**Kick-off: right-hand myoelectric prosthetic hand with cosmetic glove**

Our customers are prosthetics workshops that order from our catalogue and fit the hand to a socket they make themselves. Their wearers have lost a hand below the elbow. They need to pick up small things between the fingertips, hold a glass and carry a bag. Two muscle signals from the forearm control the hand.

We plan 1,000 a year. Works cost should stay under €900 with glove, battery and electrodes.

**Fit**
- Adult right hand, five fingers, size 7¼.
- The socket ends in a 45 mm round wrist, held by four radial M3 screws 90° apart.
- At most 185 mm from the underside of the wrist to the fingertips, in any position.
- 440 g complete: hand, glove, battery and electrodes.
- The glove reaches at least 170 mm up the forearm from the wrist joint.

**Use**
- The tips open at least 85 mm and close within 1.5 s.
- Pinch of at least 40 N. The structure stands 50 N on the thumb tip and 25 N on each fingertip.
- A 5 kg bag can hang from the hooked fingers.
- A grip stays closed without power. If the battery dies, a helper can pull the hand open with no more than 150 N between the tips, and nothing is damaged.
- The wearer turns the hand at the wrist with the other hand, at least 150° each way, and it stays where it is put, also under the bag.

**Power**
- 7.4 V lithium pack, 7.4 W at most.
- A 12-hour day with 300 grips.

**Surroundings**
- Sweat, dust, and hand washing with the glove on.
- ISO 22523 applies.

Workshops change gloves, electrodes and leads themselves, so these must be reachable without opening the drive. Processes and suppliers are open.

# The design

**What the day asks of the hand**

A 5 kg bag is 49 N. With the fingers open, the tips stand 142 mm above the wrist joint, so the bag tilts it with 49 × 0.142 = 7.0 N m. With the fingers shut, the tips stand 43 mm off the joint's axis, and the bag twists it with up to 49 × 0.043 = 2.1 N m. Electronics at 50 mA use 600 mAh in 12 hours. Little charge is left for the motor, so a grip has to hold without current.

**1. One motor for five digits.** Five motors of 45 g would be 225 g, half the mass allowed, and each needs its own gears, which works against the cost aim. One 22 × 24 mm coreless motor swings the fingers as a group.

**2. The thumb has to move too.** With a fixed thumb, the fingers' 41° would open the tips only about 55 mm. A steel coupler, 40.1 mm between pins, runs from the finger hub to a lever under the thumb pivot. It swings the thumb 43° the opposite way and the tips open about 100 mm.

**3. The drive lies across the palm.** Motor, gears and cap are 44.5 mm long and 24 mm across the can. Standing upright they would add 20 mm to a hand that is about 172 mm long, open and gloved. That breaks the 185 mm limit and needs a right-angle mesh as well.

**4. Enough torque from 7.4 W.** Two planetary stages (6 and 7.33), 12 on 51 teeth and 9 on 72 give 1,496:1.

| Axis | At the 1 A limit |
|---|---|
| Fingers | 7.5 N m; 4.5 N m at rated current (5 mN m × 1,496 × 60%) |
| Countershaft | 7.5 / 8 = 0.94 N m |
| Output pinion | 0.94 / 4.25 = 0.22 N m, before losses |
| Thumb | 45 N × 58 mm = 2.6 N m |

With the hand shut, the pinch acts 59 mm from the knuckle and 58 mm from the thumb pivot, which turns 1.34 times as fast. So 7.5 / (0.059 + 1.34 × 0.058) = 55 N before pivot friction. I estimate 45 N after it. The last mesh carries 7.5 N m / 21.6 mm = 347 N on a 6 mm face, so its gears are case-hardened.

**5. Holding without current.** A stalled motor at 0.6 A would empty 800 mAh in 80 minutes. A self-locking worm wastes over half of the motor's work, and the pinch would miss 40 N. A wrap spring between the planetary stages turns freely from the motor's side and spreads in a hardened ring when the fingers push back. It holds 57 N mm. The bag asks 4.4 N m / 249 = 18.

**6. Letting go of a dead hand.** The second ring gear is free in the can. A wave spring holds its six ramped lobes in notches, and they climb out at 370 N mm. That is 370 × 66/57 × 34 = 14.6 N m at the knuckle, or about 106 N between the tips with the hand shut, before friction.

**7. A frame without a mould.** A die-cast frame needs a tool that 1,000 hands a year must pay for, and its bearing seats still need machining. Two 2.5 mm plates of quarter-hard stainless steel 301 are cut and joggled instead. At 50 N the coupler and the pinch put about 300 N on the thumb pivot, shared by the two ears. The ears are therefore bent at R5 and blend into the plates. Pulling a dead hand open from shut takes about 130 N with friction, 2.6 times this load, and brings their roots to about 420 MPa. Aluminium 5052 yields at 193 and would bend. The steel yields at 515 and adds 33 g.

**8. Ring and little finger only follow.** They sit outside the drive-side plate on a stem that is one piece with the 5 mm knuckle shaft. For a fall I take 200 N on the little knuckle: 200 × 22.5 mm on 5 mm gives 367 MPa, well inside the 900 at which hardened and tempered 42CrMo4 yields. Two 1.5 mm stainless straps tie these fingers to the middle finger and let their tips give a little. A bag can slide onto them and bring nearly 4.4 N m. At 1.2 mm the inner strap could take a set from 4 to 5 N m. Its strength grows with the square of its thickness, so at 1.5 mm I expect 6 to 8.

**9. A wrist that stays put.** A detent would fix the angles, and a lock would have to be released with the same hand that turns the wrist. A dry friction washer under 500 N avoids both. It holds 500 × 0.2 × (19 + 11 mm) = 3.0 N m of twist, and stays shut up to 500 × 20.7 mm = 10.4 N m of tilt. A spring of 370 N would turn more easily, but hold only 2.2 N m against the bag's 2.1. A pin in a groove ends the turn at 170° each way.

**10. Leads through a turning joint.** Motor and switch leads run down the hollow spigot with more than one and a half turns of slack. This takes up the wrist's turn and lets the sleeve come off far enough to reach the plugs. A limit switch ends opening, and the 1 A limit ends closing.

**11. Skin.** Clear TPU covers give the digits soft pads. A 1 mm silicone glove goes over everything.

**Bought:** motor, ball bearing, switch, wave springs, circlip, shims, dowels, screws, nuts, rivets, grommets, plugs, electrodes, battery.

**Making**
- Plates, digit cores, coupler, straps, bottom cover and friction washer: laser-cut. Holes for shafts and bushes are reamed, so that these fit without hand work.
- Wrist disc, hub and sleeve, can, lid, shafts and bushes: turned. The disc's plate seats are milled from the solid.
- Gears: hobbed or broached. The first planets are acetal, to run quietly; the second are bronze.
- Spur wheel and output pinion: bores ground to H5, because their press fits alone carry the torque.
- Finger hub and switch cam: milled from flat bar.
- Board: coated with polyurethane lacquer, with the sockets masked. Workshops can solder through it when they change a lead, and brush the joint over again.
- Digit covers: moulded over the finished cores, so each mould must close on the core.
- Glove: pressed over a core and peeled off, so its wall must stretch.

**Assembly**
1. Bond the pinion to the motor and screw the motor into the can. Fill the can from its other end with gears, lock and clutch, and close the lid. Change the clutch shim until it breaks out at 370 N mm.
2. Screw drive and switch to the drive-side plate, glue on the cap, and press in the knuckle shaft.
3. Build the finger group on its bronze sleeve, with thumb and coupler pinned to it.
4. Dowel the drive-side plate to the wrist disc. Add finger group and countershaft, close with the thumb-side plate, and put in the thumb pin.
5. Add the outer fingers.
6. Fit washer, hub, shims, spring and circlip, clean and dry. Plug in the leads and screw on the sleeve.
7. Plug in electrodes and battery, set the current and power limits, and pull on the glove.

For service, four radial screws free the sleeve and give access to the board and its plugs. The drive stays closed.

**Check against the brief**
- Cost under €900: not costed. One motor and the cut frame serve it, but all parts and work must be priced before release.
- Right hand with five fingers: met. Size 7¼: to be tested on the first glove, which sets it.
- 45 mm wrist, four M3: met.
- Length 185 mm: met, 166 mm fully open and about 172 mm gloved.
- Mass 440 g: missed. I estimate 370 g for the hand, 97 for the glove, 55 for the battery and 15 for electrodes and plugs, about 540 g. The 440 g stays in the specification as the target. No cheap cut saves 100 g: will the buyer accept about 540 g?
- Glove reach 170 mm: met, 193 mm.
- Opening 85 mm: about 100 mm bare, to be tested in the glove.
- Closing in 1.5 s: 41.1° at 33°/s is 1.25 s without load. To be tested in the glove.
- Pinch 40 N: estimated 45 N, to be tested.
- 50 N on the thumb: to be tested. I estimate 161 MPa at the ear roots, against a yield of 515.
- 25 N on each fingertip: to be tested. Ring and little tips give about 2 mm.
- 5 kg bag: to be tested. Lock and wrist hold it on paper, the wrist with 3.0 N m against 2.1. If it slides onto ring and little finger, the inner strap has at least 6 N m against 4.4.
- Grip without power: to be tested. The clutch passes 370 × 9/57 = 58 N mm to the lock before mesh losses, so the two lie close together. If the lock slips first, the clutch needs a thinner shim: 0.1 mm less takes off 6% and brings the 58 down to 55.
- Pulling a dead hand open with 150 N: missed on paper, with about 157 N at full opening. The 106 N leaves out friction. If that takes the same share as in the pinch, the pull is 106 × 55 / 45 = 130 N with the hand shut. At full opening the pull acts 70 mm from the knuckle and 51 mm from the thumb pivot, which turns only 0.85 times as fast. That makes 14.6 / (0.070 + 0.85 × 0.051) × 55 / 45 = 157 N. The clutch must be set lower: 340 N mm would bring this to about 144 N, to be tested, and still clears the 240 N mm that the 1 A limit asks. At 130 N the roots of the thumb ears see 161 × 130 / 50 = about 420 MPa, against a yield of 515.
- Wrist 150° each way: 170° bare. Gloved, the cuff must slip on the forearm, to be tested.
- 7.4 V: met. 7.4 W: not shown yet. A full pack gives 8.4 V, and with the motor at its 1 A limit and the electronics' 50 mA that would make 8.4 × 1.05 = 8.8 W. The controller therefore lowers the motor's voltage as its current rises and holds the motor to 6.9 W. The whole then takes 6.9 + 8.4 × 0.05 = 7.3 W. That leaves only about 1% for errors of the shunt and the setting, so these must be added up and the 6.9 W lowered to suit. The pinch depends on the current and stays at 45 N.
- 12 hours, 300 grips: 600 mAh + 300 × 2.5 s × 0.6 A = 725 of 800 mAh. To be tested. A pack aged to 80% holds only 640 mAh and would miss the day, unless the electronics come down to (640 − 125) / 12 = 43 mA or the pack is renewed earlier.
- Service access: met for glove, electrodes and their plugged leads. The short leads at the wrist end on pads of the board, which is reached without opening the drive.
- Washing, sweat and dust: to be tested. Nothing inside is sealed, so a torn glove lets water reach the board. Its lacquer is there so that water can't short it or start the motor. The plugs' contacts stay bare, so they must be tested wet as well.
- ISO 22523: to be tested.

One more weak spot stays open: a full grip on ring and little finger alone brings up to 7.5 N m and can bend the inner strap, which I expect to take a set from 6 to 8 N m. The strap must get thicker: 1.8 mm would bear at least 6 × (1.8 / 1.5)² = 8.6 N m. These fingers should still yield a little to what they touch, so their give must then be worked out again.

The model doesn't keep to the 440 g, and the buyer's answer on mass holds up its release.

design.py (build123d, millimetres) builds the pieces and their assembly, and ends with product, the parts list, where each made piece names the folder of its shop programs. Its other words: bodies: what moves as one, the first standing still; joins: how the copies of a body hold; joints: a tree, each at 0 in the pose drawn; holds_by: the pair that keeps a setting, or hand, or load; stops: copies that meet at the end of a range; loops: pins that close a linkage; couples: gears, screws, belts and cables; followers: pushed along until they touch; cables: drawn only; order: each copy with the way it comes from, and how far; show: about six seconds of the product at work; stands: false if it is held, hung or bolted down; mounted: what a wall, door or bench holds; beside: lies by the product; planet: wheels on a carrier; part_of: the larger machine; in_place: wound, tied or threaded where it sits; yearly: how many are made in a year; spec: the ratings, loads, sizes and flows of such a product; drives: what moves each axis; tools: tool points with their payload; tolerances: datums, sizes and fits that matter, by piece. Part 1 of 3:

FILE: design.py
"""One-motor myoelectric hand (right, five fingers) with its long cosmetic glove."""

import math
from bisect import bisect
from itertools import accumulate

from build123d import *


# Heights count from the top of the wrist disc. x runs across the knuckles from the thumb side to the
# little finger, y from the back of the hand to the palm. Pieces that stand across the hand are drawn in
# (y, z) with their own Z along x. Turned pieces are given as (diameter, z, chamfer) from the lower end up.
LIFT = 115  # wrist disc above the floor
ROUND = "round"  # marks a node of an outline that is the centre of a round end
PLAY, BUSH_PLAY = 0.04, 0.07  # running clearance, off the shaft; more in a bush, which closes as it is pressed in
TIGHT, BUSH_TIGHT = 0.025, 0.04  # press fits: turned shafts, and thin rings
WHEEL_TIGHT, PINION_TIGHT = 0.02, 0.016  # ground seats, h5 in H5, that carry the torque of spur wheel and output pinion
EDGE = 0.3  # lead-in chamfer
RUN_OUT = 1  # plain length between a thread and its shoulder
M2_CLEAR, M3_CLEAR = 2.2, 3.2
SUNK_CLEAR, SINK_D = 2.4, 4.4  # ISO 15065 countersink for an ISO 7046 M2 head


def polar(radius, angle, centre=(0, 0)):
    return (centre[0] + radius * math.cos(math.radians(angle)), centre[1] + radius * math.sin(math.radians(angle)))


def beside(centre, offset):
    return (centre[0] + offset[0], centre[1] + offset[1])


# ---- Wrist
WRIST_D = 45  # socket face: 45 mm wrist with four radial M3
SLEEVE_BORE = 42
DISC_D, DISC_T = 47, 2.5
SLEEVE_TOP, SLEEVE_END = -2.9, -24
LEDGE_BORE, LEDGE_TOP = 32, -20
COVER_T = 1.5
FRICTION_D, FRICTION_BORE, FRICTION_T = 41.5, 20.3, 1
FRICTION_KEY = 3.3  # hole for the stop pin
HUB_TOP, HUB_END = -DISC_T - FRICTION_T, -11.5
SPIGOT_D, SPIGOT_BORE, WRIST_BUSH_D = 20, 16, 23
WRIST_BUSH_TIGHT = 0.08  # the acetal bush's bore closes by as much when it is pressed in
LAND_BORE, HUB_RELIEF = 35, HUB_TOP - 0.4  # the hub bears on the friction washer only with its outer land
RECESS_D, RECESS_TOP = 33, -10.5  # the stack of shims, wave washer and circlip starts in it
SHIM_D, SHIM_T = 28, 0.5  # DIN 988, picked to set the friction
WAVES = 3  # round each wave spring
WAVE_BORE, WAVE_T, WAVE_HIGH = 20.3, 1.2, 1.7  # two nested turns of 0.6, pressed down from a free height of 2.4
CLIP_GROOVE, CLIP_SLOT, CLIP_T = 19, 1.3, 1.2  # DIN 471 groove for a 20 mm shaft
CLIP_Z = RECESS_TOP - 2 * SHIM_T - WAVE_HIGH - CLIP_T
SPIGOT_END = CLIP_Z - 1.6
RADIAL_Z, RADIAL_ANGLES = -8.5, (-120, -30, 60, 150)
RADIAL_TAPPED, RADIAL_DRILLED = 5.5, 6.5
LEDGE_R = 18
COVER_SCREWS = [polar(LEDGE_R, a + 45) for a in RADIAL_ANGLES]
BOARD_SCREWS = [polar(LEDGE_R, a) for a in (-45, 135)]
OUTLET, OUTLET_D = polar(11, 120), 6
STOP_PIN_D, STOP_HOLE = 3, 2.98  # ISO 2338 dowel and its reamed hole
STOP_R, STOP_GROOVE, STOP_DEPTH, WRIST_TURN = 16.5, 3.4, 2, 170  # the pin's groove
SLACK_R, SLACK_TOP, SLACK_PITCH = 6, -1.5, 4  # the leads' coil in the spigot
BOARD_D, BOARD_T = 41.5, 1
MOTOR_SOCKET, SWITCH_SOCKET = (0, 2.5), (0, -3)
SOCKET_PITCH, SOCKET_DEEP, SOCKET_HIGH, PLUG_HIGH = 1.25, 3.2, 4.2, 5.5  # 1.25 mm keyed wire-to-board family

# ---- Frame
PLATE_T, PLATE_BEND_R = 2.5, 5  # a wide bend spreads the twist that the thumb puts on its joggled ears
THUMB_PLATE_X, DRIVE_PLATE_X = -24.5, 8.5
FRAME_IN, FRAME_OUT = THUMB_PLATE_X + PLATE_T, DRIVE_PLATE_X + PLATE_T
SEAT_T, SEAT_W, SEAT_H = 3.5, 26, 15  # upright seat of the thumb-side plate
SEAT_D, SEAT_CONE = 51, 8  # its corners are turned to a cone that ends at this diameter and height
FOOT_X, FOOT_W, FOOT_H = -14, 30, 3.3
NOTCH_W, NOTCH_Z = 8.5, 12.5
LUG_T, LUG_IN, LUG_OUT, LUG_H, LUG_R = 2.5, 7.5, 17, 6, 3
PLATE_SCREWS = [(-9, 12), (10, 12)]
FOOT_SCREWS, FOOT_THREAD, FOOT_CLEAR = [(-13, 3), (13, 3)], 2.5, 2.7
SEAT_DOWEL = (-2, 10.2)  # it locates the thumb-side plate beside the output bush, and the knuckle shaft clocks that plate
FOOT_DOWELS, FOOT_GAP = [(-9.7, 2.2), (9.7, 2.2)], 0.2  # they locate the drive-side plate, whose cut edge stays off the disc
DOWEL_SLOT_W, DOWEL_SLOT_L = 2.02, 2.4  # the second of them only clocks that plate, in a slot that points at the first and takes up their spacing

# ---- Gear train: 6 x 66/9 x 51/12 x 72/9 = 1496 to 1. Gears, lock, clutch and the digits' pivots run in lithium grease
STAGE_M, SUN_Z, PLANET_Z, RING_Z, STAGE_SHIFT = 0.3, 12, 24, 60, 0.3
SECOND_SUN_Z, CLUTCH_Z, SECOND_SHIFT, SUN_TIP_D = 9, 57, 0.45, 3.45
SPUR_M, PINION_Z, WHEEL_Z, SPUR_SHIFT = 0.5, 12, 51, 0.3  # tooth counts
SECTOR_M, SHAFT_Z, SECTOR_Z, SECTOR_SHIFT = 0.6, 9, 72, 0.5  # tooth counts
PRESSURE_ANGLE, SECTOR_ANGLE = 20, 25  # the last mesh has the stronger teeth
SHAFT_TIP_D, SHAFT_SHANK_D = 7, 5.7  # the nine teeth are topped to leave a land, and run on as low flutes along the shank
PIN_D, PIN_HOLE = 2, 1.98  # ISO 2338 planet pins and dowels, and their reamed holes
BACKLASH = 0.06  # modules, off each wheel
PLANET_ANGLES = (60, 180, 300)
KNUCKLE_ANGLE = 135
DRIVE = (-2, 16.5)
COUNTER = polar(SPUR_M * (PINION_Z + WHEEL_Z) / 2, 90, DRIVE)
KNUCKLE = polar(SECTOR_M * (SHAFT_Z + SECTOR_Z) / 2, KNUCKLE_ANGLE, COUNTER)
THUMB = (21.5, 49.5)
CRANK, LEVER = (6, 14), (-4.5, -12.5)  # coupler pins, from the knuckle and from the thumb pivot
COUPLER_L = math.dist(beside(KNUCKLE, CRANK), beside(THUMB, LEVER))
CLOSED, OPEN = -9.1, 32  # finger angles: thumb on both fingertips, and 100 apart

# ---- Side plates. An ear: direction, first bend along it, bend angle, offset, end radius. It springs from the last and the first corner of its plate
THUMB_EAR = dict(way=30, start=27.6, angle=40, offset=5.5, radius=4.5)
DRIVE_EAR = dict(way=52, start=32.1, angle=60, offset=-14, radius=4.2)
THUMB_EAR_BLENDS, DRIVE_EAR_BLEND = (12, 4), 13  # every grip loads the ears' roots, so their inside corners are radii that run on into the bend
KNUCKLE_EAR_R = 4.5
THUMB_EAR_X, DRIVE_EAR_X = THUMB_PLATE_X + THUMB_EAR["offset"], DRIVE_PLATE_X + DRIVE_EAR["offset"]
THUMB_PLATE = [(6.2, 46.3, THUMB_EAR_BLENDS[0]), (0, 46.8, 15), (-7.5, 45, 5), (*KNUCKLE, KNUCKLE_EAR_R, ROUND), (-15.5, 37, 5), (-15.5, 28, 8), (-12.5, 23, 3),
               (-12.5, 8, 0.5), (13.5, 8, 0.5), (13.5, 35.1, THUMB_EAR_BLENDS[1])]
DRIVE_PLATE = [(4.1, 37.9, DRIVE_EAR_BLEND), (-4.6, 38.4, 5), (*KNUCKLE, KNUCKLE_EAR_R, ROUND), (-17.3, 27, 8), (-17.3, FOOT_GAP, 0.5), (17, FOOT_GAP, 0.5), (17, 25, 4), (19, 27.6, 4)]
LEAD_HOLE, LEAD_HOLE_D = polar(15, -67, DRIVE), 3.2
OUTPUT_BUSH_D, OUTPUT_JOURNAL_D = 3.2, 2
COUNTER_BUSH_D, COUNTER_JOURNAL_D = 4, 3
KNUCKLE_PILOT, STUD_CLEAR, PLATE_EDGE = 3.5, 3.1, 0.15  # holes for the knuckle shaft and the thumb pin's stud, and the lead-in of reamed holes
SWITCH_AT, SWITCH_TILT, SWITCH_PITCH, SWITCH_T = (-13.8, 36.8), 35, 6.5, 5.8
SWITCH_SCREWS = [polar(side * SWITCH_PITCH / 2, SWITCH_TILT, SWITCH_AT) for side in (-1, 1)]
PLUNGER_D, PLUNGER_SIDE, PLUNGER_FREE = 1.6, -1.5, 5.9

# ---- Drive unit, along x from the motor's face
CAN_D, CAN_END, CAN_REAR, CAN_BORE, CAN_WALL = 24, -17.5, 22, 20.6, -1.5
CAN_BODY_D = 23.8  # passes the plate with its rings pressed in
FLANGE_D, FLANGE_T, FLANGE_W, FLANGE_LOW = 36, 2.5, 31.5, -10.3
SCALLOP_R, SCALLOP_DEEP = 3, 1.2  # in the flange's rim, over the countershaft's bush
FLANGE_SCREWS = [polar(15.25, a) for a in (-30, 54, 126, 210)]
MOTOR_D, MOTOR_L, MOTOR_PILOT, MOTOR_SHAFT_D = 22, 24, 7, 2  # 2224 coreless motor
MOTOR_PINION_BORE = 2.02  # slides on by hand and is bonded, so that no press load goes through the motor's bearings
MOTOR_SCREWS = [polar(6, a) for a in (0, 120, 240)]
LID_THREAD, LID_PITCH, LID_FACE = 22, 0.5, -14
LID_SEAT, LID_THREAD_END = -14.6, -15.7  # the shoulder that the lid is screwed against
LID_HOLES, LID_HOLE_D = [polar(7.5, a) for a in (0, 180)], 1.5
RING_T, LOCK_RING_T, LOCK_BORE = 2.6, 5.5, 16
FIRST_RING_X = CAN_WALL - RING_T
LOCK_RING_X = FIRST_RING_X - LOCK_RING_T
SECOND_RING_X = LOCK_RING_X - RING_T
# Safety clutch: the second ring gear is free in the can, and a wave spring holds its six ramped lobes in the lock ring's notches.
# It carries F x 9.5 x (tan(30 deg + atan(f)) + f). The spring's F is 42 N seated and 52 N on the lobes' crests, so at a friction f of 0.06 to 0.1
# it begins to lift at 290 to 330 N mm and breaks out at 350 to 400, where the current limit asks 240; without any friction it would still hold 285.
# That is 14 to 16 N m at the knuckle, so the dead hand is pulled open with about 100 N between the tips, and a blow gives way.
CLUTCH_BORE, CLUTCH_TIP_D = 20.7, 16.45
DETENTS, DETENT_SLOPE, DETENT_H, DETENT_BORE = 6, 30, 0.3, 17.8  # the lobes
DETENT_FLOOR, DETENT_DEEP, DETENT_PLAY = 1.5, 0.4, 0.1  # their notches
CLUTCH_SHIM_T = 0.3  # picked from 0.1 to 0.5 until the clutch breaks out at 370 N mm on the bench; each 0.1 gives 6%
CLUTCH_SPRING_D, CLUTCH_SPRING_BORE, CLUTCH_SPRING_T = 20.5, 17.7, 0.8  # four nested turns of 0.2, free height 2.8, 32 N a mm
CREST_PRESS = 0.1  # its crests are drawn so far into shim and lid, which they press on
CLUTCH_SHIM_X = SECOND_RING_X - CLUTCH_SHIM_T
CLUTCH_SPRING_HIGH = CLUTCH_SHIM_X - LID_FACE
FIRST_PLANET_T, FIRST_PLANET_X = 2.1, -3.7
SECOND_PLANET_T = RING_T - 0.1
CARRIER_FACE, CLAW_ROOT, CLAW_TIP = -3.8, -4.8, -8.5
LOCK_FACE, LOCK_BACK, LUG_TIP = -8.6, -9.5, -4.9
CLAW_D, CLAW_BORE, CLAW_GAP, CLAW_R = 14.4, 7.2, 74, 1.3
LOCK_HUB_D, LOCK_LUG_R, SUN_SHANK_D = CLAW_BORE - BUSH_PLAY, 1.1, 2  # the cam's hub bears in the claw
SPRING_WIRE, SPRING_PITCH, SPRING_TURNS, SPRING_FREE = 0.4, 0.42, 8, -270  # free, it is wound so many degrees less
TANG_ANGLE, TANG_R, TANG_L, TANG_TILT = 30, 0.9, 1.8, 15  # both tangs lean toward the middle of the claw
OUTPUT_D, OUTPUT_FACE, OUTPUT_T, OUTPUT_SEAT_D = 14.5, -12.3, 1.5, 3
BEARING_BORE, BEARING_D, BEARING_T, BEARING_FIT = 4, 8, 3, 0.005  # ball bearing MR84ZZ
BEARING_INNER, BEARING_OUTER = 5, 6.8  # where its rings and their shoulders end
PINION_X, PINION_T = -21.8, 3.8
WHEEL_X, WHEEL_T, WHEEL_HUB_D, WHEEL_HUB_END, WHEEL_BORE = -21.5, 2.5, 6.2, -15.5, 4.2
WHEEL_HOLES, WHEEL_HOLE_D = [polar(7, a) for a in range(0, 360, 60)], 5  # for lightness
TEETH_FROM, TEETH_TO = -6.5, 0.5  # where the countershaft's teeth have their full height
CAP_D, CAP_FROM, CAP_TO, CAP_R, CAP_WALL, CAP_SEAT = 26.6, 16.5, 27, 3, 1.3, 2.8
CAP_NOTCH_W, CAP_NOTCH_R, CAP_NOTCH_ANGLE = 3, 9.5, -67

# ---- Digits. Outlines are (y, z, fillet) from their pivot
ROOT_T, FINGER_T, OUTER_T = 3.5, 5, 3
INDEX_X, MIDDLE_X, RING_X, LITTLE_X = -18, 0, 17, 32
SECTOR_T, SECTOR_RIM_T, SECTOR_WEB_R, SECTOR_FROM, SECTOR_TO = 3, 6, 19, -85, -27
SECTOR_FILLET, SECTOR_BOSS_ROOM = 0.5, 12
HUB_X, HUB_R, HUB_BOSS_R = INDEX_X + ROOT_T, 6, 4
HUB_T = MIDDLE_X - SECTOR_T - HUB_X
SLOT_W, SLOT_FLOOR, SLOT_WAY = 3.4, 6.5, 40  # the coupler meets its floor at 37 degrees, a stop behind the limit switch
KNUCKLE_D, KNUCKLE_SLEEVE_D = 5, 7
KNUCKLE_FLANGE_D, KNUCKLE_BOSS_D, KNUCKLE_BOSS_TO = 11.5, 9, -21
SEAM_X, SEAM_W, SEAM_DEEP = -19.3, 0.5, 0.4
HEX_AF, HEX_TO, SPACER_D = 7, 14.5, 8
COLLAR_D, COLLAR_NECK_D, COLLAR_STEP = 9, 7.5, 15.7
STEM_D, STEM_THREAD, STEM_TAPPED, STEM_DRILLED = 5.5, 3, 7, 9
SPACER_SEAT_D = 7  # the spacer's knurled ends
LINK_PIN_D, COUPLER_X, COUPLER_T = 4, -11.3, 3
COUPLER_BUSH_D, COUPLER_BUSH_L = 5.6, SLOT_W - 0.02  # clamped tight, with the coupler free on it
CAM_R, CAM_LOBE_R, CAM_NOSE_R, CAM_LOBE_AT, CAM_T = 6.5, 8.25, 2.5, -70 - OPEN, 4
CAM_SCREW_WAY = 190  # its set screw is reached from the back of the hand
FINGER_STEP, THUMB_STEP = (3, 26.5, 9.5), (6, 4, 9)  # centre and radius of the step from root to blade
FINGER_CORE = [(0, 0, 6, ROUND), (12.3, 14, 8), (10, 23, 8), (14.2, 43.5, 6), (32, 62.3, 6), (49, 66.7, 1.5), (49, 71.3, 1.5), (28, 68.3, 5), (2.8, 45.3, 5)]
RING_CORE = [(-5.6, -5.5, 5), (7.5, -5.5, 4), (9.8, 10, 10), (9, 24, 10), (11.8, 39, 6), (28, 60.7, 6), (43, 65.2, 1.5), (42, 70.3, 1.5), (23.5, 65.7, 5), (1.3, 40, 8), (-4.8, 10, 30)]
LITTLE_CORE = [(-5.3, -5.5, 5), (7.5, -5.5, 4), (9.8, 10, 10), (8.8, 22, 10), (10.5, 35.5, 10), (19.5, 50.8, 6), (35, 57.5, 1.5), (33.2, 62.5, 1.5), (14.5, 55.6, 5), (-0.3, 35.5, 10), (-5, 10, 30)]
THUMB_X, THUMB_ROOT_T, THUMB_T = -16, 4.5, 6
THUMB_CORE = [(*LEVER, 4, ROUND), (12, -2, 30), (23.5, 14.5, 30), (35.7, 31, 8), (37.8, 56.5, 1.6), (34.3, 56.5, 1.6), (28.3, 33, 8), (15.5, 19.5, 30), (0, 0, 4.5, ROUND)]
# The thumb's blade is set over, so that its pad meets index and middle finger midway: direction, where the bend begins, angle, radius
THUMB_WAY, THUMB_SET_AT, THUMB_SET, THUMB_SET_R = 56, 17, 7.5, 18
THUMB_BUSH_D, THUMB_SEAT_D, THUMB_HEAD_D = 7, 5.5, 5.2
SLOT_CUT, SLOT_DEEP = 1, 0.6  # screwdriver slot
END_PLAY = 0.3  # beside bent ears and straps
DOME_D, DOME_H, NUT_AF, NUT_H, NUT_ROOM_D = 9.6, 5, 5.5, 2.4, 7.6
DOME_GRIP = 0.4  # the soft caps stretch so much over their nuts
# Covers, in rows from the open end to the tip: y and z of the back, y and z of the pad (for the thumb the pad comes first), and the widths either side of the core's middle
FINGER_TIP_ROWS = [(0.8, 46, 16, 43), (27, 70, 33, 60.3), (51.5, 73.2, 51.5, 65.2)]
INDEX_COVER = [(-6, 9.5, 14.8, 18.5, 6.5, 4.5), (-2.7, 26, 13.2, 27, 6, 4.8), *((*row, *w) for row, w in zip(FINGER_TIP_ROWS, ((5, 5), (4.8, 5.5), (4.3, 6))))]
MIDDLE_COVER = [(-1.6, 31, 13.5, 30.5, 5, 5), *((*row, *w) for row, w in zip(FINGER_TIP_ROWS, ((5.3, 5), (5.6, 4.8), (5.7, 4.3))))]
RING_COVER = [(-2.4, 29.5, 12, 29.5, 5, 5), (-0.5, 40.8, 13.6, 38.3, 4.8, 4.8), (22.5, 67.2, 29, 59, 4.3, 4.3), (44.2, 72.3, 45.6, 64, 4, 4)]
LITTLE_COVER = [(-4.1, 26, 11.3, 27, 5, 5), (-2, 36.3, 12.2, 35, 4.8, 4.8), (13.3, 57, 20.7, 49.3, 4.3, 4.3), (34.8, 64.8, 38, 56.7, 4, 4)]
THUMB_COVER = [(0.5, 9, 13.5, -3, 7, 6.5), (14, 20.7, 25.2, 13.7, 5.8, 5.8), (26.5, 33.7, 37.4, 30.5, 5.5, 5.5), (33, 59.5, 39.7, 59, 6, 6)]
COVER_FULL, COVER_KNEE, COVER_TIP_R = (2.6, 4), 3, 2.2  # fullness of back and pad (2 is an ellipse), half the length of a blend, radius at the tip
LIP_HIGH, LIP_W = 0.4, 0.8  # the bead round the mouth of each cover
# Straps that tie ring and little finger to the middle finger: formed soft, then spring-tempered. These fingers only follow the pinch:
# the inner strap lets their tips give 2 mm under 25 N each, and springs back from 6 to 8 N m, which is 100 to 130 N on one tip
RIVET_D, RIVET_HOLE, RIVET_HEAD, RIVET_SINK = 2, 2.1, 3.6, 1
STRAP_T, STRAP_W, STRAP_BEND_R, STRAP_WAY, STRAP_SIDE = 1.5, 9, 1.8, 77, 2.2
STRAP_WEB, STRAP_RIVETS, STRAP_END, STRAP_JOGGLE = 5.5, (11.3, 21.3), 24.5, 35
STRAP_RISE, STRAP_FLAT = 1.6, 4.6  # the inner strap's web steps up over the switch cam
STRAP_LONG_END = 28  # its first leg runs up the middle finger to the cover

# ---- Glove. It is drawn round the hand, in the same x, y and heights, with the fingers 8 degrees open, from where it stretches both ways
GLOVE_WALL = 1
GLOVE_CUFF, GLOVE_STEP = -197, 45
# Rows round forearm and palm: height, centre x, centre y, half width, half depth, fullness
GLOVE_ROWS = [(GLOVE_CUFF - GLOVE_STEP, -3, -5, 58, 57, 2), (GLOVE_CUFF, -2, -5, 52, 52, 2), (GLOVE_CUFF + GLOVE_STEP, -1, -5, 46, 47, 2), (GLOVE_CUFF + 2 * GLOVE_STEP, 0, -5, 41, 42, 2),
              (-52, 0, -5, 37, 35, 2), (-9, 1, -5, 33, 31, 2), (14, 4, 0, 36, 40, 2.4), (50, 8, -11, 40, 24, 2.6), (63, 7, -11, 39, 23, 2.5)]
GLOVE_THUMB_ROW = 6
# Knuckles, from the index to the little finger: x, y of the back, y of the palm, height
GLOVE_KNUCKLES = [(-28, -34, 5, 80), (-7, -34, 0, 82), (10, -33, -5, 82), (26, -30, -8, 79), (43, -27, -11, 75)]
# Digits, from the root to the tip: centre x, y, z, half width and half depth
GLOVE_FINGERS = [[(-17, -10, 97, 9.5, 13.5), (-16.5, -3, 107, 9, 11.5), (-16, 4, 118, 8.5, 10), (-15.5, 14, 125, 8, 8.5), (-15.5, 25, 127, 7.5, 7.5)],
                 [(1.5, -18, 95, 7.5, 11.5), (1.5, -8, 107, 7.5, 10), (1.5, 2, 117, 7.5, 9), (1.5, 14, 124, 7.5, 7.5), (1.5, 26, 126, 7.5, 6.5)],
                 [(18.5, -18, 91, 7, 10), (18.5, -11, 104, 7, 9), (18.5, -2, 114, 7, 8), (18.5, 8, 121, 7, 7.5), (18.5, 19, 124, 7, 6.5)],
                 [(34.5, -18, 87, 7.5, 9.5), (34.5, -14, 97, 7.5, 9), (34.5, -8, 105, 7, 8), (34.5, 1, 111, 7, 7.5), (34.5, 12, 115, 7, 6.5)]]
GLOVE_THUMB = [(-11, 43, 57, 14, 13), (-10, 49, 67, 11.5, 11), (-9, 54, 77, 11, 11), (-9, 60, 90, 10.5, 10), (-8, 69, 105, 9.5, 7.5)]
NAIL_L, NAIL_W, NAIL_BACK, NAIL_HIGH = 11, 1.15, 6, 0.3  # length, width in half widths of the digit, middle from its tip, and how far it stands out
CREASE_L, CREASE_W, CREASE_DEEP, CREASE_PITCH = 8, 0.8, 0.2, 2.2  # three across the back of each finger joint
CREASE_STATIONS = (1, 2)
GLOVE_DRAW = 30  # its own Y rises so much from the hand's: that way its mould draws out from under the fingers, over the thumb's tip
GLOVE_AT = Location((97.5, -37.5, 203), (-2, -9.5, 10)) * Rot(GLOVE_DRAW, 0, 0)

# ---- Electrodes and battery, at the ends of their leads
ELECTRODE, ELECTRODE_ARM = (27, 17, 8), 6
BATTERY, BATTERY_NOTCH = (68, 33, 15), 3
INLINE_T, INLINE_L, INLINE_PITCH = 5.5, 13, 2.5  # three ways for an electrode and two for the battery, so they can't be swapped
LEAD_X, INLINE_Y, UNIT_Y = (-42, -64, -96), 0, -40  # where the leads of two electrodes and the battery lie
WIRE_D, TWIST = 1, 14
# How the three leads hang from the wrist: points and directions
LEAD_HANG = [[((-16, 20, -50), (-0.3, 0.2, -1)), ((-20, 23, -69), (-0.2, 0.15, -1)), ((-38, 36, -97), (-0.6, 0.35, -0.7))],
             [((-17, 21.5, -50), (-0.3, 0.2, -1)), ((-21, 24.5, -69), (-0.2, 0.15, -1)), ((-40, 37.5, -98), (-0.65, 0.35, -0.65))],
             [((-19, 23, -51), (-0.5, 0.35, -0.8)), ((-33, 33, -72), (-0.45, 0.3, -0.85)), ((-46, 42, -97), (-0.5, 0.2, -0.85))]]


# ---- Shapes that several pieces use

def outline(*nodes):
    """A face, counter-clockwise through corners (x, y, fillet) and round ends (x, y, radius, ROUND)."""
    centres, radii = [Vector(n[:2]) for n in nodes], [n[2] if n[-1] == ROUND else 0 for n in nodes]
    sides, arcs = [], []
    for k, centre in enumerate(centres):
        run = centre - centres[k - 1]
        out = run.normalized().rotate(Axis.Z, -math.degrees(math.acos((radii[k - 1] - radii[k]) / run.length)))
        sides.append([centres[k - 1] + out * radii[k - 1], centre + out * radii[k]])
    ways = [(b - a).normalized() for a, b in sides]
    for k, node in enumerate(nodes):
        after = (k + 1) % len(nodes)
        back = 0 if radii[k] else node[2] * math.tan(math.radians(ways[k].get_angle(ways[after])) / 2)
        sides[k][1] -= ways[k] * back
        sides[after][0] += ways[after] * back
        if node[2]:
            arcs.append(Edge.make_tangent_arc(sides[k][1], ways[k], sides[after][0]))
    face = Face(Wire([*arcs, *(Edge.make_line(a, b) for a, b in sides)]))
    return face if face.normal_at().Z > 0 else -face


def lathe_points(outside, inside=None):
    """The half section of a turned piece as (radius, z), up the outside and down the bore, with its chamfers."""
    inside = inside or [(0, outside[0][1]), (0, outside[-1][1])]
    nodes = [(Vector(n[0] / 2, n[1]), n[2] if len(n) > 2 else 0) for n in [*outside, *inside[::-1]]]
    points = []
    for k, (corner, size) in enumerate(nodes):
        neighbours = (nodes[k - 1][0], nodes[(k + 1) % len(nodes)][0])
        points += [corner + (n - corner).normalized() * size for n in neighbours] if size else [corner]
    return [(p.X, p.Y) for p in points]


def turned(outside, inside=None):
    with BuildPart() as blank:
        with BuildSketch(Plane.XZ):
            Polygon(*lathe_points(outside, inside), align=None)
        revolve(axis=Axis.Z)
    return blank.part


def tube(d, bore, low, high, edge=EDGE):
    return [(d, low, edge), (d, high, edge)], [(bore, low, edge), (bore, high, edge)]


def tip_d(module, teeth, shift, angle):
    return module * (teeth + 2 + 2 * shift)


def gear_face(module, teeth, shift, angle, inner=False):
    """Involute teeth of that pressure angle, the first on +X; inner gives the room inside a ring gear."""
    pitch, pressure = module * teeth / 2, math.radians(angle)
    base = pitch * math.cos(pressure)
    root, tip = pitch + module * (shift - (1 if inner else 1.25)), pitch + module * (shift + (1.25 if inner else 1))
    thick = module * (math.pi / 2 + 2 * shift * math.tan(pressure) + (BACKLASH if inner else -BACKLASH))
    involute = lambda a: math.tan(a) - a
    half = lambda r: math.degrees(thick / (2 * pitch) + involute(pressure) - involute(math.acos(min(base / r, 1))))
    low = max(root, base)
    flank, step, edges = (low, low + 0.4 * (tip - low), tip), 360 / teeth, []
    for a in (k * step for k in range(teeth)):
        for side in (-1, 1):
            edges.append(Edge.make_three_point_arc(*(polar(r, a + side * half(r)) for r in flank)))
            if low > root:
                edges.append(Edge.make_line(polar(root, a + side * half(low)), polar(low, a + side * half(low))))
        edges.append(Edge.make_three_point_arc(*(polar(tip, a + side * half(tip)) for side in (-1, 0, 1))))
        edges.append(Edge.make_three_point_arc(*(polar(root, a + turn) for turn in (half(low), step / 2, step - half(low)))))
    face = Face(Wire(edges))
    return face if face.normal_at().Z > 0 else -face


def tooth_gaps(teeth, low, high):
    """What the hob takes off a blank between two heights."""
    with BuildPart() as gaps:
        with BuildSketch(Plane.XY.offset(low)):
            Circle(tip_d(*teeth) / 2 + EDGE)
            add(gear_face(*teeth), mode=Mode.SUBTRACT)
        extrude(amount=high - low)
    return gaps.part


def bores(d, places, low, high, plane=Plane.XY):
    with BuildPart() as tools:
        with BuildSketch(plane.offset(low)):
            with Locations(*places):
                Circle(d / 2)
        extrude(amount=high - low)
    return tools.part


def lead_ins(d, places, face, way, edge=EDGE):
    """The chamfers of holes that open at the height face; way is 1 where they open upward."""
    cone = turned([(d - 2 * edge, -2 * edge), (d + 2 * edge, 0)])
    return [cone.moved(Location((*p, face), (90 - 90 * way, 0, 0))) for p in places]


def radial_bores(d, inner):
    return [bores(d, [(0, RADIAL_Z)], inner, WRIST_D, Plane.YZ).rotate(Axis.Z, a) for a in RADIAL_ANGLES]


# ---- Wrist

DISC = ([(SPIGOT_D - BUSH_PLAY, SPIGOT_END, 0.4), (SPIGOT_D - BUSH_PLAY, CLIP_Z), (CLIP_GROOVE, CLIP_Z), (CLIP_GROOVE, CLIP_Z + CLIP_SLOT), (SPIGOT_D - BUSH_PLAY, CLIP_Z + CLIP_SLOT),
         (SPIGOT_D - BUSH_PLAY, -DISC_T), (DISC_D, -DISC_T, EDGE), (DISC_D, 0), (SEAT_D, SEAT_CONE), (SEAT_D, SEAT_H)],
        [(SPIGOT_BORE, SPIGOT_END, 0.5), (SPIGOT_BORE, -1.5), (SPIGOT_BORE + 3, 0), (SPIGOT_BORE + 3, SEAT_H)])
STOP_PIN = (-STOP_R, 0)


def lug_face(side):
    corners = [(side * LUG_IN, 0, 0), (side * LUG_OUT, 0, 0), (side * LUG_OUT, LUG_H, 0), (side * LUG_IN, LUG_H, LUG_R)]
    return outline(*corners[::side])


def make_wrist_disc():
    with BuildPart() as disc:
        with Locations((0, 0, SPIGOT_END)):
            Cylinder(SEAT_D, -SPIGOT_END, align=(Align.CENTER, Align.CENTER, Align.MIN))
        with Locations((FRAME_IN, 0, 0)):
            Box(SEAT_T, SEAT_W, SEAT_H, align=(Align.MIN, Align.CENTER, Align.MIN))
            Box(FOOT_X - FRAME_IN, FOOT_W, FOOT_H, align=(Align.MIN, Align.CENTER, Align.MIN))
        with Locations((FRAME_IN, DRIVE[0], NOTCH_Z)):  # room for the output pinion
            Box(SEAT_T, NOTCH_W, SEAT_H, align=(Align.MIN, Align.CENTER, Align.MIN), mode=Mode.SUBTRACT)
        with BuildSketch(Plane.YZ.offset(FRAME_OUT)):
            add([lug_face(1), lug_face(-1)])
        extrude(amount=LUG_T)
        add(turned(*DISC), mode=Mode.INTERSECT)
        add(bores(3, PLATE_SCREWS, FRAME_IN - 1, FRAME_IN + SEAT_T, Plane.YZ), mode=Mode.SUBTRACT)  # M3
        add(bores(FOOT_CLEAR, FOOT_SCREWS, FRAME_OUT, FRAME_OUT + LUG_T, Plane.YZ), mode=Mode.SUBTRACT)
        add(bores(PIN_HOLE, [SEAT_DOWEL], FRAME_IN - 1, FRAME_IN + SEAT_T, Plane.YZ), mode=Mode.SUBTRACT)
        add(bores(PIN_HOLE, FOOT_DOWELS, FRAME_OUT, FRAME_OUT + LUG_T, Plane.YZ), mode=Mode.SUBTRACT)
        add(bores(STOP_HOLE, [STOP_PIN], -DISC_T, FOOT_H), mode=Mode.SUBTRACT)
    return disc.part


WRIST_HUB = ([(SLEEVE_BORE - PLAY, HUB_END, 0.5), (SLEEVE_BORE - PLAY, HUB_TOP, EDGE)],
             [(RECESS_D, HUB_END, EDGE), (RECESS_D, RECESS_TOP), (WRIST_BUSH_D, RECESS_TOP, 0.2), (WRIST_BUSH_D, HUB_RELIEF, EDGE), (LAND_BORE, HUB_RELIEF), (LAND_BORE, HUB_TOP)])
WRIST_BUSH = tube(WRIST_BUSH_D + WRIST_BUSH_TIGHT, SPIGOT_D + WRIST_BUSH_TIGHT, RECESS_TOP + 0.1, HUB_RELIEF)
GROOVE_END = WRIST_TURN - math.degrees((STOP_GROOVE - STOP_PIN_D) / 2 / STOP_R)


def make_wrist_hub():
    with BuildPart() as hub:
        add(turned(*WRIST_HUB))
        add(radial_bores(3, SLEEVE_BORE / 2 - RADIAL_TAPPED) + radial_bores(2.5, SLEEVE_BORE / 2 - RADIAL_DRILLED), mode=Mode.SUBTRACT)  # M3
        with BuildSketch(Plane.XY.offset(HUB_TOP)):  # the stop pin's groove keeps the leads from winding up
            SlotArc(Edge.make_three_point_arc(*(polar(STOP_R, 180 + side * GROOVE_END) for side in (-1, 0, 1))), STOP_GROOVE)
        extrude(amount=-STOP_DEPTH, mode=Mode.SUBTRACT)
    return hub.part


def make_wrist_bush():
    """It keeps the spigot's aluminium off the hub's, and needs no grease that could reach the friction washer."""
    return turned(*WRIST_BUSH)


SLEEVE = ([(WRIST_D, SLEEVE_END, 0.2), (WRIST_D, SLEEVE_TOP, 0.2)],
          [(LEDGE_BORE, SLEEVE_END, EDGE), (LEDGE_BORE, LEDGE_TOP, EDGE), (SLEEVE_BORE, LEDGE_TOP), (SLEEVE_BORE, SLEEVE_TOP, EDGE)])


def make_wrist_sleeve():
    with BuildPart() as sleeve:
        add(turned(*SLEEVE))
        add(radial_bores(M3_CLEAR, LEDGE_R), mode=Mode.SUBTRACT)
        add(bores(2, COVER_SCREWS + BOARD_SCREWS, SLEEVE_END, LEDGE_TOP), mode=Mode.SUBTRACT)  # M2
    return sleeve.part


def make_bottom_cover():
    with BuildPart() as cover:
        with BuildSketch():
            Circle(WRIST_D / 2)
            with Locations(*COVER_SCREWS):
                Circle(M2_CLEAR / 2, mode=Mode.SUBTRACT)
            with Locations(OUTLET):
                Circle(OUTLET_D / 2, mode=Mode.SUBTRACT)
        extrude(amount=COVER_T)
    return cover.part


def flat_ring(d, bore, thickness):
    with BuildPart() as ring:
        with BuildSketch():
            Circle(d / 2)
            Circle(bore / 2, mode=Mode.SUBTRACT)
        extrude(amount=thickness)
    return ring.part


def make_friction_washer():
    """The stop pin passes through it, so it turns with the hand and rubs on the hub."""
    with BuildPart() as washer:
        add(flat_ring(FRICTION_D, FRICTION_BORE, FRICTION_T))
        add(bores(FRICTION_KEY, [STOP_PIN], 0, FRICTION_T), mode=Mode.SUBTRACT)
    return washer.part


def make_controller_board():
    """An unplugged electrode reads as no signal, and a low battery lets the hand open but not close. A run ends at 1 A, or after one and a half strokes without it."""
    with BuildPart() as board:
        with BuildSketch():
            Circle(BOARD_D / 2)
            with Locations(*BOARD_SCREWS):
                Circle(M2_CLEAR / 2, mode=Mode.SUBTRACT)
        extrude(amount=BOARD_T)
    return board.part


# ---- Side plates

def ear_plane(ear):
    """X runs along the ear from its first bend, Y along that bend."""
    return Plane(origin=(*polar(ear["start"], ear["way"]), 0), x_dir=(*polar(1, ear["way"]), 0), z_dir=(0, 0, 1))


def ear_layout(ear):
    """Lengths of one bend and of the slope in mid-thickness, and the pivot's place on the ear laid flat."""
    angle, mid = math.radians(ear["angle"]), PLATE_BEND_R + PLATE_T / 2
    slope = (abs(ear["offset"]) - 2 * mid * (1 - math.cos(angle))) / math.sin(angle)
    pivot = ear_plane(ear).to_local_coords(Vector(THUMB))
    return mid * angle, slope, (pivot.X + 2 * mid * (angle - math.sin(angle)) + slope * (1 - math.cos(angle)), pivot.Y)


def plate_blank(nodes, ear):
    """The plate with its ear laid flat, in mid-thickness."""
    pivot = ear_plane(ear).from_local_coords(ear_layout(ear)[2])
    return outline(*nodes, (pivot.X, pivot.Y, ear["radius"], ROUND))


def across_ear(ear, along):
    """The plane across the flat ear, so far past the start of its first bend."""
    return Plane(origin=(*polar(ear["start"] + along, ear["way"]), 0), z_dir=(*polar(1, ear["way"]), 0))


def ear_edges(blank, ear, along):
    """Both edges of the ear at a length along it."""
    cut = across_ear(ear, along)
    ends = blank.split(cut).vertices().sort_by(Axis(cut.origin, cut.z_dir))[:2]
    return sorted(ear_plane(ear).to_local_coords(Vector(end)).Y for end in ends)


def joggled_ear(blank, ear):
    bend, slope, (length, side) = ear_layout(ear)
    angle, mid, up = math.radians(ear["angle"]), PLATE_BEND_R + PLATE_T / 2, math.copysign(1, ear["offset"])

    def section(along):
        first, straight, second = min(along, bend) / mid, min(max(along - bend, 0), slope), max(along - bend - slope, 0) / mid
        tilt = first - second
        x = mid * (2 * math.sin(first) - math.sin(tilt)) + straight * math.cos(angle)
        z = mid * (1 - 2 * math.cos(first) + math.cos(tilt)) + straight * math.sin(angle)
        low, high = ear_edges(blank, ear, along)
        corners = [(x - h * math.sin(tilt), y, PLATE_T / 2 + up * (z + h * math.cos(tilt))) for y, h in ((low, -PLATE_T / 2), (high, -PLATE_T / 2), (high, PLATE_T / 2), (low, PLATE_T / 2))]
        return Face(Wire.make_polygon(corners))

    past = 2 * bend + slope
    pivot = ear_plane(ear).to_local_coords(Vector(THUMB))
    low, high = ear_edges(blank, ear, past)
    with BuildPart() as arm:
        loft([section(bend * k / 4) for k in range(5)])
        loft([section(bend), section(bend + slope)])
        loft([section(bend + slope + bend * k / 4) for k in range(5)])
        with BuildSketch(Plane.XY.offset(ear["offset"])):
            add(outline((pivot.X - length + past, high, 0), (pivot.X - length + past, low, 0), (pivot.X, side, ear["radius"], ROUND)))
        extrude(amount=PLATE_T)
    return arm.part.moved(ear_plane(ear).location)


# Holes: diameter, places, and how they are finished
THUMB_PLATE_HOLES = [(M3_CLEAR, PLATE_SCREWS, "drill"), (STUD_CLEAR, [THUMB], "drill"), (OUTPUT_BUSH_D, [DRIVE], "ream"), (COUNTER_BUSH_D, [COUNTER], "ream"),
                     (KNUCKLE_PILOT, [KNUCKLE], "ream"), (PIN_D, [SEAT_DOWEL], "ream")]
DRIVE_PLATE_HOLES = [(CAN_D, [DRIVE], "ream"), (COUNTER_BUSH_D, [COUNTER], "ream"), (KNUCKLE_D, [KNUCKLE], "ream"), (LINK_PIN_D, [THUMB], "ream"), (PIN_D, FOOT_DOWELS[:1], "ream"),
                     (LEAD_HOLE_D, [LEAD_HOLE], "drill"), (FOOT_THREAD, FOOT_SCREWS, "tap"), (2, SWITCH_SCREWS + [beside(DRIVE, p) for p in FLANGE_SCREWS], "tap")]


def plate_top(ear, at):
    return PLATE_T + ear["offset"] * (at == THUMB)


def side_plate(nodes, ear, holes):
    blank = plate_blank(nodes, ear)
    with BuildPart() as plate:
        extrude(blank.split(across_ear(ear, 0), Keep.BOTTOM), PLATE_T)
        add(joggled_ear(blank, ear))
        for d, places, finish in holes:
            add(bores(d, places, -20, 20), mode=Mode.SUBTRACT)
            for at in places if finish == "ream" else ():
                add(lead_ins(d, [at], plate_top(ear, at), 1, PLATE_EDGE), mode=Mode.SUBTRACT)
    return plate.part


def make_thumb_side_plate():
    return side_plate(THUMB_PLATE, THUMB_EAR, THUMB_PLATE_HOLES)


def make_drive_side_plate():
    with BuildPart() as plate:
        add(side_plate(DRIVE_PLATE, DRIVE_EAR, DRIVE_PLATE_HOLES))
        with BuildSketch():
            with Locations(FOOT_DOWELS[1]):
                SlotOverall(DOWEL_SLOT_L, DOWEL_SLOT_W)
        extrude(amount=PLATE_T, mode=Mode.SUBTRACT)
        chamfer(plate.edges(Select.LAST).group_by(Axis.Z)[-1], PLATE_EDGE)
    return plate.part


OUTPUT_BUSH = tube(OUTPUT_BUSH_D + BUSH_TIGHT, OUTPUT_JOURNAL_D, 0, PLATE_T, 0.15)
COUNTER_BUSH = tube(COUNTER_BUSH_D + BUSH_TIGHT, COUNTER_JOURNAL_D, 0, PLATE_T, 0.15)


def make_output_bush():
    return turned(*OUTPUT_BUSH)


def make_countershaft_bush():
    return turned(*COUNTER_BUSH)


# ---- Drive unit

LID_RUNOUT = LID_THREAD - LID_PITCH
CAN = ([(CAN_BODY_D, CAN_END, EDGE), (CAN_BODY_D, DRIVE_PLATE_X - 0.5), (CAN_D - PLAY, DRIVE_PLATE_X), (CAN_D - PLAY, FRAME_OUT),
        (FLANGE_D, FRAME_OUT, 0.2), (FLANGE_D, FRAME_OUT + FLANGE_T, 0.2), (CAN_D, FRAME_OUT + FLANGE_T), (CAN_D, CAN_REAR, EDGE)],
       [(LID_THREAD, CAN_END), (LID_THREAD, LID_THREAD_END + 0.1), (LID_RUNOUT, LID_THREAD_END + 0.1), (LID_RUNOUT, LID_SEAT), (CLUTCH_BORE, LID_SEAT, 0.1),
        (CLUTCH_BORE, LOCK_RING_X), (CAN_BORE, LOCK_RING_X + EDGE), (CAN_BORE, CAN_WALL), (MOTOR_PILOT, CAN_WALL), (MOTOR_PILOT, 0), (MOTOR_D + 0.2, 0), (MOTOR_D + 0.2, CAN_REAR, 0.2)])


def flange_face():
    with BuildSketch() as flange:
        with Locations((0, FLANGE_LOW)):
            Rectangle(FLANGE_W, FLANGE_D, align=(Align.CENTER, Align.MIN))
        Circle(CAN_D / 2 + 0.3)
        fillet([v for v in flange.vertices() if abs(v.Y - FLANGE_LOW) < 0.01 and abs(v.X) < CAN_D / 2], 2.5)
        Circle(FLANGE_D / 2, mode=Mode.INTERSECT)
        with Locations((0, FLANGE_D / 2 + SCALLOP_R - SCALLOP_DEEP)):
            Circle(SCALLOP_R, mode=Mode.SUBTRACT)
    return flange.face()


def make_drive_can():
    with BuildPart() as can:
        add(turned(*CAN))
        with BuildSketch(Plane.XY.offset(FRAME_OUT)):
            Circle(FLANGE_D)
            add(flange_face(), mode=Mode.SUBTRACT)
        extrude(amount=FLANGE_T, mode=Mode.SUBTRACT)
        with Locations(*[(*p, FRAME_OUT + FLANGE_T) for p in FLANGE_SCREWS]):
            CounterSinkHole(SUNK_CLEAR / 2, SINK_D / 2, FLANGE_T, 90)
        with Locations(*[Location((*p, CAN_WALL), (180, 0, 0)) for p in MOTOR_SCREWS]):
            CounterSinkHole(SUNK_CLEAR / 2, SINK_D / 2, -CAN_WALL, 90)
    return can.part


BEARING_X = LID_FACE - BEARING_T
LID = ([(LID_THREAD, CAN_END), (LID_THREAD, LID_THREAD_END), (LID_RUNOUT - 0.1, LID_THREAD_END), (LID_RUNOUT - 0.1, LID_SEAT), (CLUTCH_BORE - PLAY, LID_SEAT), (CLUTCH_BORE - PLAY, LID_FACE, 0.2)],
       [(BEARING_OUTER, CAN_END), (BEARING_OUTER, BEARING_X), (BEARING_D - 2 * BEARING_FIT, BEARING_X), (BEARING_D - 2 * BEARING_FIT, LID_FACE, EDGE)])


def make_can_lid():
    with BuildPart() as lid:
        add(turned(*LID))
        add(bores(LID_HOLE_D, LID_HOLES, CAN_END, LID_FACE), mode=Mode.SUBTRACT)  # for a pin spanner
    return lid.part


# Teeth: module, count, shift, pressure angle
SUN_TEETH, PLANET_TEETH, RING_TEETH = ((STAGE_M, z, way * STAGE_SHIFT, PRESSURE_ANGLE) for z, way in ((SUN_Z, 1), (PLANET_Z, -1), (RING_Z, -1)))
SECOND_SUN_TEETH, SECOND_PLANET_TEETH, CLUTCH_TEETH = ((STAGE_M, z, way * SECOND_SHIFT, PRESSURE_ANGLE) for z, way in ((SECOND_SUN_Z, 1), (PLANET_Z, -1), (CLUTCH_Z, -1)))
PINION_TEETH, WHEEL_TEETH = (SPUR_M, PINION_Z, SPUR_SHIFT, PRESSURE_ANGLE), (SPUR_M, WHEEL_Z, -SPUR_SHIFT, PRESSURE_ANGLE)
SHAFT_TEETH, SECTOR_TEETH = (SECTOR_M, SHAFT_Z, SECTOR_SHIFT, SECTOR_ANGLE), (SECTOR_M, SECTOR_Z, -SECTOR_SHIFT, SECTOR_ANGLE)
RING_GEAR = tube(CAN_BORE + BUSH_TIGHT, STAGE_M * (RING_Z - 2 - 2 * STAGE_SHIFT) - 0.2, 0, RING_T, 0.2)
CLUTCH_D, DETENT_TOP = CLUTCH_BORE - BUSH_PLAY, RING_T + DETENT_H
CLUTCH_RING = ([(CLUTCH_D, 0, 0.2), (CLUTCH_D, DETENT_TOP, 0.5)],
               [(CLUTCH_TIP_D, 0, 0.2), (CLUTCH_TIP_D, RING_T, 0.2), (DETENT_BORE, RING_T), (DETENT_BORE, DETENT_TOP)])
DETENT_RUN = 1 / math.tan(math.radians(DETENT_SLOPE))
DETENT_MOUTH = DETENT_FLOOR + 2 * DETENT_DEEP * DETENT_RUN
DETENT_FOOT = DETENT_MOUTH - DETENT_PLAY
LOCK_RING = tube(CAN_BORE + BUSH_TIGHT, LOCK_BORE, 0, LOCK_RING_T)


def broached(blank, teeth):
    with BuildPart() as ring:
        add(turned(*blank))
        extrude(gear_face(*teeth, inner=True), RING_T, mode=Mode.SUBTRACT)
    return ring.part


def make_ring_gear():
    return broached(RING_GEAR, RING_TEETH)


def detents(width, low, height):
    """Radial bars with ramped flanks, so wide at their foot."""
    with BuildPart() as bar:
        with BuildSketch(Plane.YZ.offset(LOCK_BORE / 4)):
            with Locations((0, low)):
                Trapezoid(width, height, DETENT_SLOPE, align=(Align.CENTER, Align.MIN))
        extrude(amount=CAN_BORE / 2)
    return [bar.part.rotate(Axis.Z, 360 * k / DETENTS) for k in range(DETENTS)]


def make_clutch_ring():
    """The second stage's ring gear. Under overload its lobes climb out of their notches and click on, and the fingers give way while lock and motor stand still."""
    with BuildPart() as gaps:
        add(bores(CAN_D, [(0, 0)], RING_T, DETENT_TOP))
        add(detents(DETENT_FOOT, RING_T, DETENT_H), mode=Mode.SUBTRACT)
    with BuildPart() as ring:
        add(broached(CLUTCH_RING, CLUTCH_TEETH))
        add(gaps.part, mode=Mode.SUBTRACT)
    return ring.part


def make_clutch_shim():
    """It sets the clutch, and the clutch ring turns on it and not on the spring's crests."""
    return flat_ring(CLUTCH_SPRING_D, CLUTCH_SPRING_BORE, CLUTCH_SHIM_T)


def make_lock_ring():
    with BuildPart() as ring:
        add(turned(*LOCK_RING))
        add(detents(DETENT_MOUTH, 0, DETENT_DEEP), mode=Mode.SUBTRACT)
    return ring.part


def gear_blank(teeth, bore, low, high):
    d = tip_d(*teeth)
    return [(d, low), (d, high)], [(bore, low, 0.15), (bore, high, 0.15)]


MOTOR_PINION = gear_blank(SUN_TEETH, MOTOR_PINION_BORE, FIRST_PLANET_X, CAN_WALL + 0.2)
FIRST_PLANET = gear_blank(PLANET_TEETH, PIN_D + 0.05, 0, FIRST_PLANET_T)
SECOND_PLANET = gear_blank(SECOND_PLANET_TEETH, PIN_D + 0.05, 0, SECOND_PLANET_T)
SUN = ([(SUN_TIP_D, SECOND_RING_X), (SUN_TIP_D, LOCK_BACK), (SUN_SHANK_D + TIGHT, LOCK_BACK), (SUN_SHANK_D + TIGHT, LUG_TIP, EDGE)], None)

PINION = gear_blank(PINION_TEETH, OUTPUT_SEAT_D, PINION_X, PINION_X + PINION_T)
WHEEL = ([(WHEEL_HUB_D, FRAME_IN + 0.1), (WHEEL_HUB_D, WHEEL_X), (tip_d(*WHEEL_TEETH), WHEEL_X), (tip_d(*WHEEL_TEETH), WHEEL_X + WHEEL_T), (WHEEL_HUB_D, WHEEL_X + WHEEL_T), (WHEEL_HUB_D, WHEEL_HUB_END, 0.2)],
         [(WHEEL_BORE, FRAME_IN + 0.1, 0.2), (WHEEL_BORE, WHEEL_HUB_END, EDGE)])
COUNTER_JOURNAL, WHEEL_SEAT, SHANK_END = COUNTER_JOURNAL_D - BUSH_PLAY, WHEEL_BORE + WHEEL_TIGHT, DRIVE_PLATE_X - 0.1
COUNTERSHAFT = ([(COUNTER_JOURNAL, THUMB_PLATE_X, EDGE), (COUNTER_JOURNAL, FRAME_IN + 0.1), (WHEEL_SEAT, FRAME_IN + 0.1, 0.2), (WHEEL_SEAT, WHEEL_HUB_END), (SHAFT_SHANK_D, WHEEL_HUB_END),
                 (SHAFT_SHANK_D, TEETH_FROM - 1), (SHAFT_TIP_D, TEETH_FROM), (SHAFT_TIP_D, TEETH_TO), (SHAFT_SHANK_D, TEETH_TO + 1),
                 (SHAFT_SHANK_D, SHANK_END, 0.6), (COUNTER_JOURNAL, SHANK_END), (COUNTER_JOURNAL, FRAME_OUT - 0.2, EDGE)], None)


def hobbed(blank, teeth, low, high):
    with BuildPart() as gear:
        add(turned(*blank))
        add(tooth_gaps(teeth, low, high), mode=Mode.SUBTRACT)
    return gear.part


def make_motor_pinion():
    return hobbed(MOTOR_PINION, SUN_TEETH, FIRST_PLANET_X, 0)


def make_first_planet():
    return hobbed(FIRST_PLANET, PLANET_TEETH, 0, FIRST_PLANET_T)


def make_second_planet():
    return hobbed(SECOND_PLANET, SECOND_PLANET_TEETH, 0, SECOND_PLANET_T)


def make_second_sun():
    return hobbed(SUN, SECOND_SUN_TEETH, SECOND_RING_X, LOCK_BACK)


def make_output_pinion():
    return hobbed(PINION, PINION_TEETH, PINION_X, PINION_X + PINION_T)


def make_spur_wheel():
    with BuildPart() as wheel:
        add(hobbed(WHEEL, WHEEL_TEETH, WHEEL_X, WHEEL_X + WHEEL_T))
        add(bores(WHEEL_HOLE_D, WHEEL_HOLES, WHEEL_X, WHEEL_X + WHEEL_T), mode=Mode.SUBTRACT)
    return wheel.part


def make_countershaft():
    """Its core keeps the root diameter from the wheel to the far bush, so no shoulder lies where it bends most."""
    return hobbed(COUNTERSHAFT, SHAFT_TEETH, WHEEL_HUB_END, SHANK_END)


PLANET_PINS, OUTPUT_PINS = ([polar(STAGE_M * (z + PLANET_Z) / 2, a) for a in PLANET_ANGLES] for z in (SUN_Z, SECOND_SUN_Z))
CARRIER_D = LOCK_BORE - 2 * BUSH_PLAY
FIRST_CARRIER = ([(CLAW_D, CLAW_TIP, 0.2), (CLAW_D, CLAW_ROOT), (CARRIER_D, CLAW_ROOT, 0.2), (CARRIER_D, CARRIER_FACE, 0.2)], None)
LOCK_CAM = ([(CARRIER_D, LOCK_BACK, 0.2), (CARRIER_D, LOCK_FACE, 0.2), (CLAW_D, LOCK_FACE), (CLAW_D, LUG_TIP, 0.2)], [(SUN_SHANK_D, LOCK_BACK, 0.2), (SUN_SHANK_D, LUG_TIP)])
OUTPUT_JOURNAL, PINION_SEAT, BEARING_SEAT = OUTPUT_JOURNAL_D - BUSH_PLAY, OUTPUT_SEAT_D + PINION_TIGHT, BEARING_BORE + BEARING_FIT
OUTPUT_CARRIER = ([(OUTPUT_JOURNAL, THUMB_PLATE_X, 0.2), (OUTPUT_JOURNAL, PINION_X), (PINION_SEAT, PINION_X, 0.2), (PINION_SEAT, PINION_X + PINION_T), (BEARING_SEAT, PINION_X + PINION_T, 0.15),
                   (BEARING_SEAT, LID_FACE), (BEARING_INNER, LID_FACE), (BEARING_INNER, OUTPUT_FACE - OUTPUT_T), (OUTPUT_D, OUTPUT_FACE - OUTPUT_T, 0.2), (OUTPUT_D, OUTPUT_FACE, 0.2)], None)


def claw_room():
    """Where the lock cam and the spring's tangs lie in the carrier's claw."""
    with BuildSketch() as room:
        Circle(CLAW_BORE / 2)
        Polygon((0, 0), polar(CLAW_D, -CLAW_GAP / 2), polar(CLAW_D, CLAW_GAP / 2), align=None)
        fillet([v for v in room.vertices() if 0 < v.X < CLAW_BORE], CLAW_R)
    return room.face()


def make_first_carrier():
    """Its claw pushes a tang the way that winds the lock spring small, so the motor turns freely."""
    with BuildPart() as carrier:
        add(turned(*FIRST_CARRIER))
        with BuildSketch(Plane.XY.offset(CLAW_TIP)):
            add(claw_room())
        extrude(amount=CLAW_ROOT - CLAW_TIP, mode=Mode.SUBTRACT)
        add(bores(PIN_HOLE, PLANET_PINS, CLAW_TIP, CARRIER_FACE), mode=Mode.SUBTRACT)
    return carrier.part


def lock_lug_face():
    flank = TANG_ANGLE - 7
    with BuildSketch() as lug:
        Circle(LOCK_HUB_D / 2)
        Polygon((0, 0), polar(CLAW_D, -flank), polar(CLAW_D, flank), align=None)
        fillet([v for v in lug.vertices() if 0 < v.X < LOCK_HUB_D], LOCK_LUG_R)
    return lug.face()


def make_lock_cam():
    """Its lug pushes a tang the way that spreads the lock spring, so the fingers can't drive the motor back."""
    with BuildPart() as cam:
        add(turned(*LOCK_CAM))
        with BuildSketch(Plane.XY.offset(LOCK_FACE)):
            Circle(CLAW_D)
            add(lock_lug_face(), mode=Mode.SUBTRACT)
        extrude(amount=LUG_TIP - LOCK_FACE, mode=Mode.SUBTRACT)
    return cam.part


SPRING_R = (LOCK_BORE - SPRING_WIRE) / 2
TANG_BEND = 90 + math.degrees(math.asin(TANG_R / (SPRING_R - TANG_R)))  # so that the tangs lie flat on the radial flanks
SPRING_START = TANG_ANGLE + TANG_BEND - 90
SPRING_WRAP = 360 * SPRING_TURNS - 2 * SPRING_START
SPRING_RISE = SPRING_PITCH * SPRING_WRAP / 360


def coil(angle):
    """Point and direction of the spring's wire, so many degrees from the first tang."""
    way = Vector(*polar(1, SPRING_START + angle + 90), SPRING_PITCH / (2 * math.pi * SPRING_R)).normalized()
    return Vector(*polar(SPRING_R, SPRING_START + angle), SPRING_PITCH * angle / 360), way


def tang(side):
    """Root, end of the bend and tip of the first tang (side 1) or the last (-1)."""
    root, along = coil(SPRING_WRAP * (side < 0))
    ahead = along * -side
    inward = Vector(polar(-1, side * SPRING_START)).rotate(Axis((0, 0, 0), ahead), -TANG_TILT)
    way = lambda angle: ahead * polar(1, angle)[0] + inward * polar(1, angle)[1]
    knee = root + (inward + way(TANG_BEND - 90)) * TANG_R
    return root, knee, knee + way(TANG_BEND) * TANG_L


def make_lock_spring():
    """Drawn as fitted. Free it is 17.7 across, so it drags with 3.2 N mm. Greased and run in (0.06) it holds 57 N mm, against the grip's 21 and the clutch's 50."""
    steps, (_, knee, tip), (_, last_knee, _) = 8 * SPRING_TURNS, tang(1), tang(-1)
    edges = [Edge.make_line(tip, knee)]
    for point in (*(coil(SPRING_WRAP * k / steps)[0] for k in range(steps + 1)), last_knee):
        edges.append(Edge.make_tangent_arc(edges[-1] @ 1, edges[-1] % 1, point))
    edges.append(Edge.make_line(last_knee, last_knee + (edges[-1] % 1) * TANG_L))
    with BuildPart() as spring:
        with BuildSketch(Plane(tip, z_dir=edges[0] % 0)):
            Circle(SPRING_WIRE / 2)
        sweep(path=Wire(edges, sequenced=True))
    return spring.part


def make_output_carrier():
    with BuildPart() as carrier:
        add(turned(*OUTPUT_CARRIER))
        add(bores(PIN_HOLE, OUTPUT_PINS, LID_FACE, OUTPUT_FACE), mode=Mode.SUBTRACT)
    return carrier.part
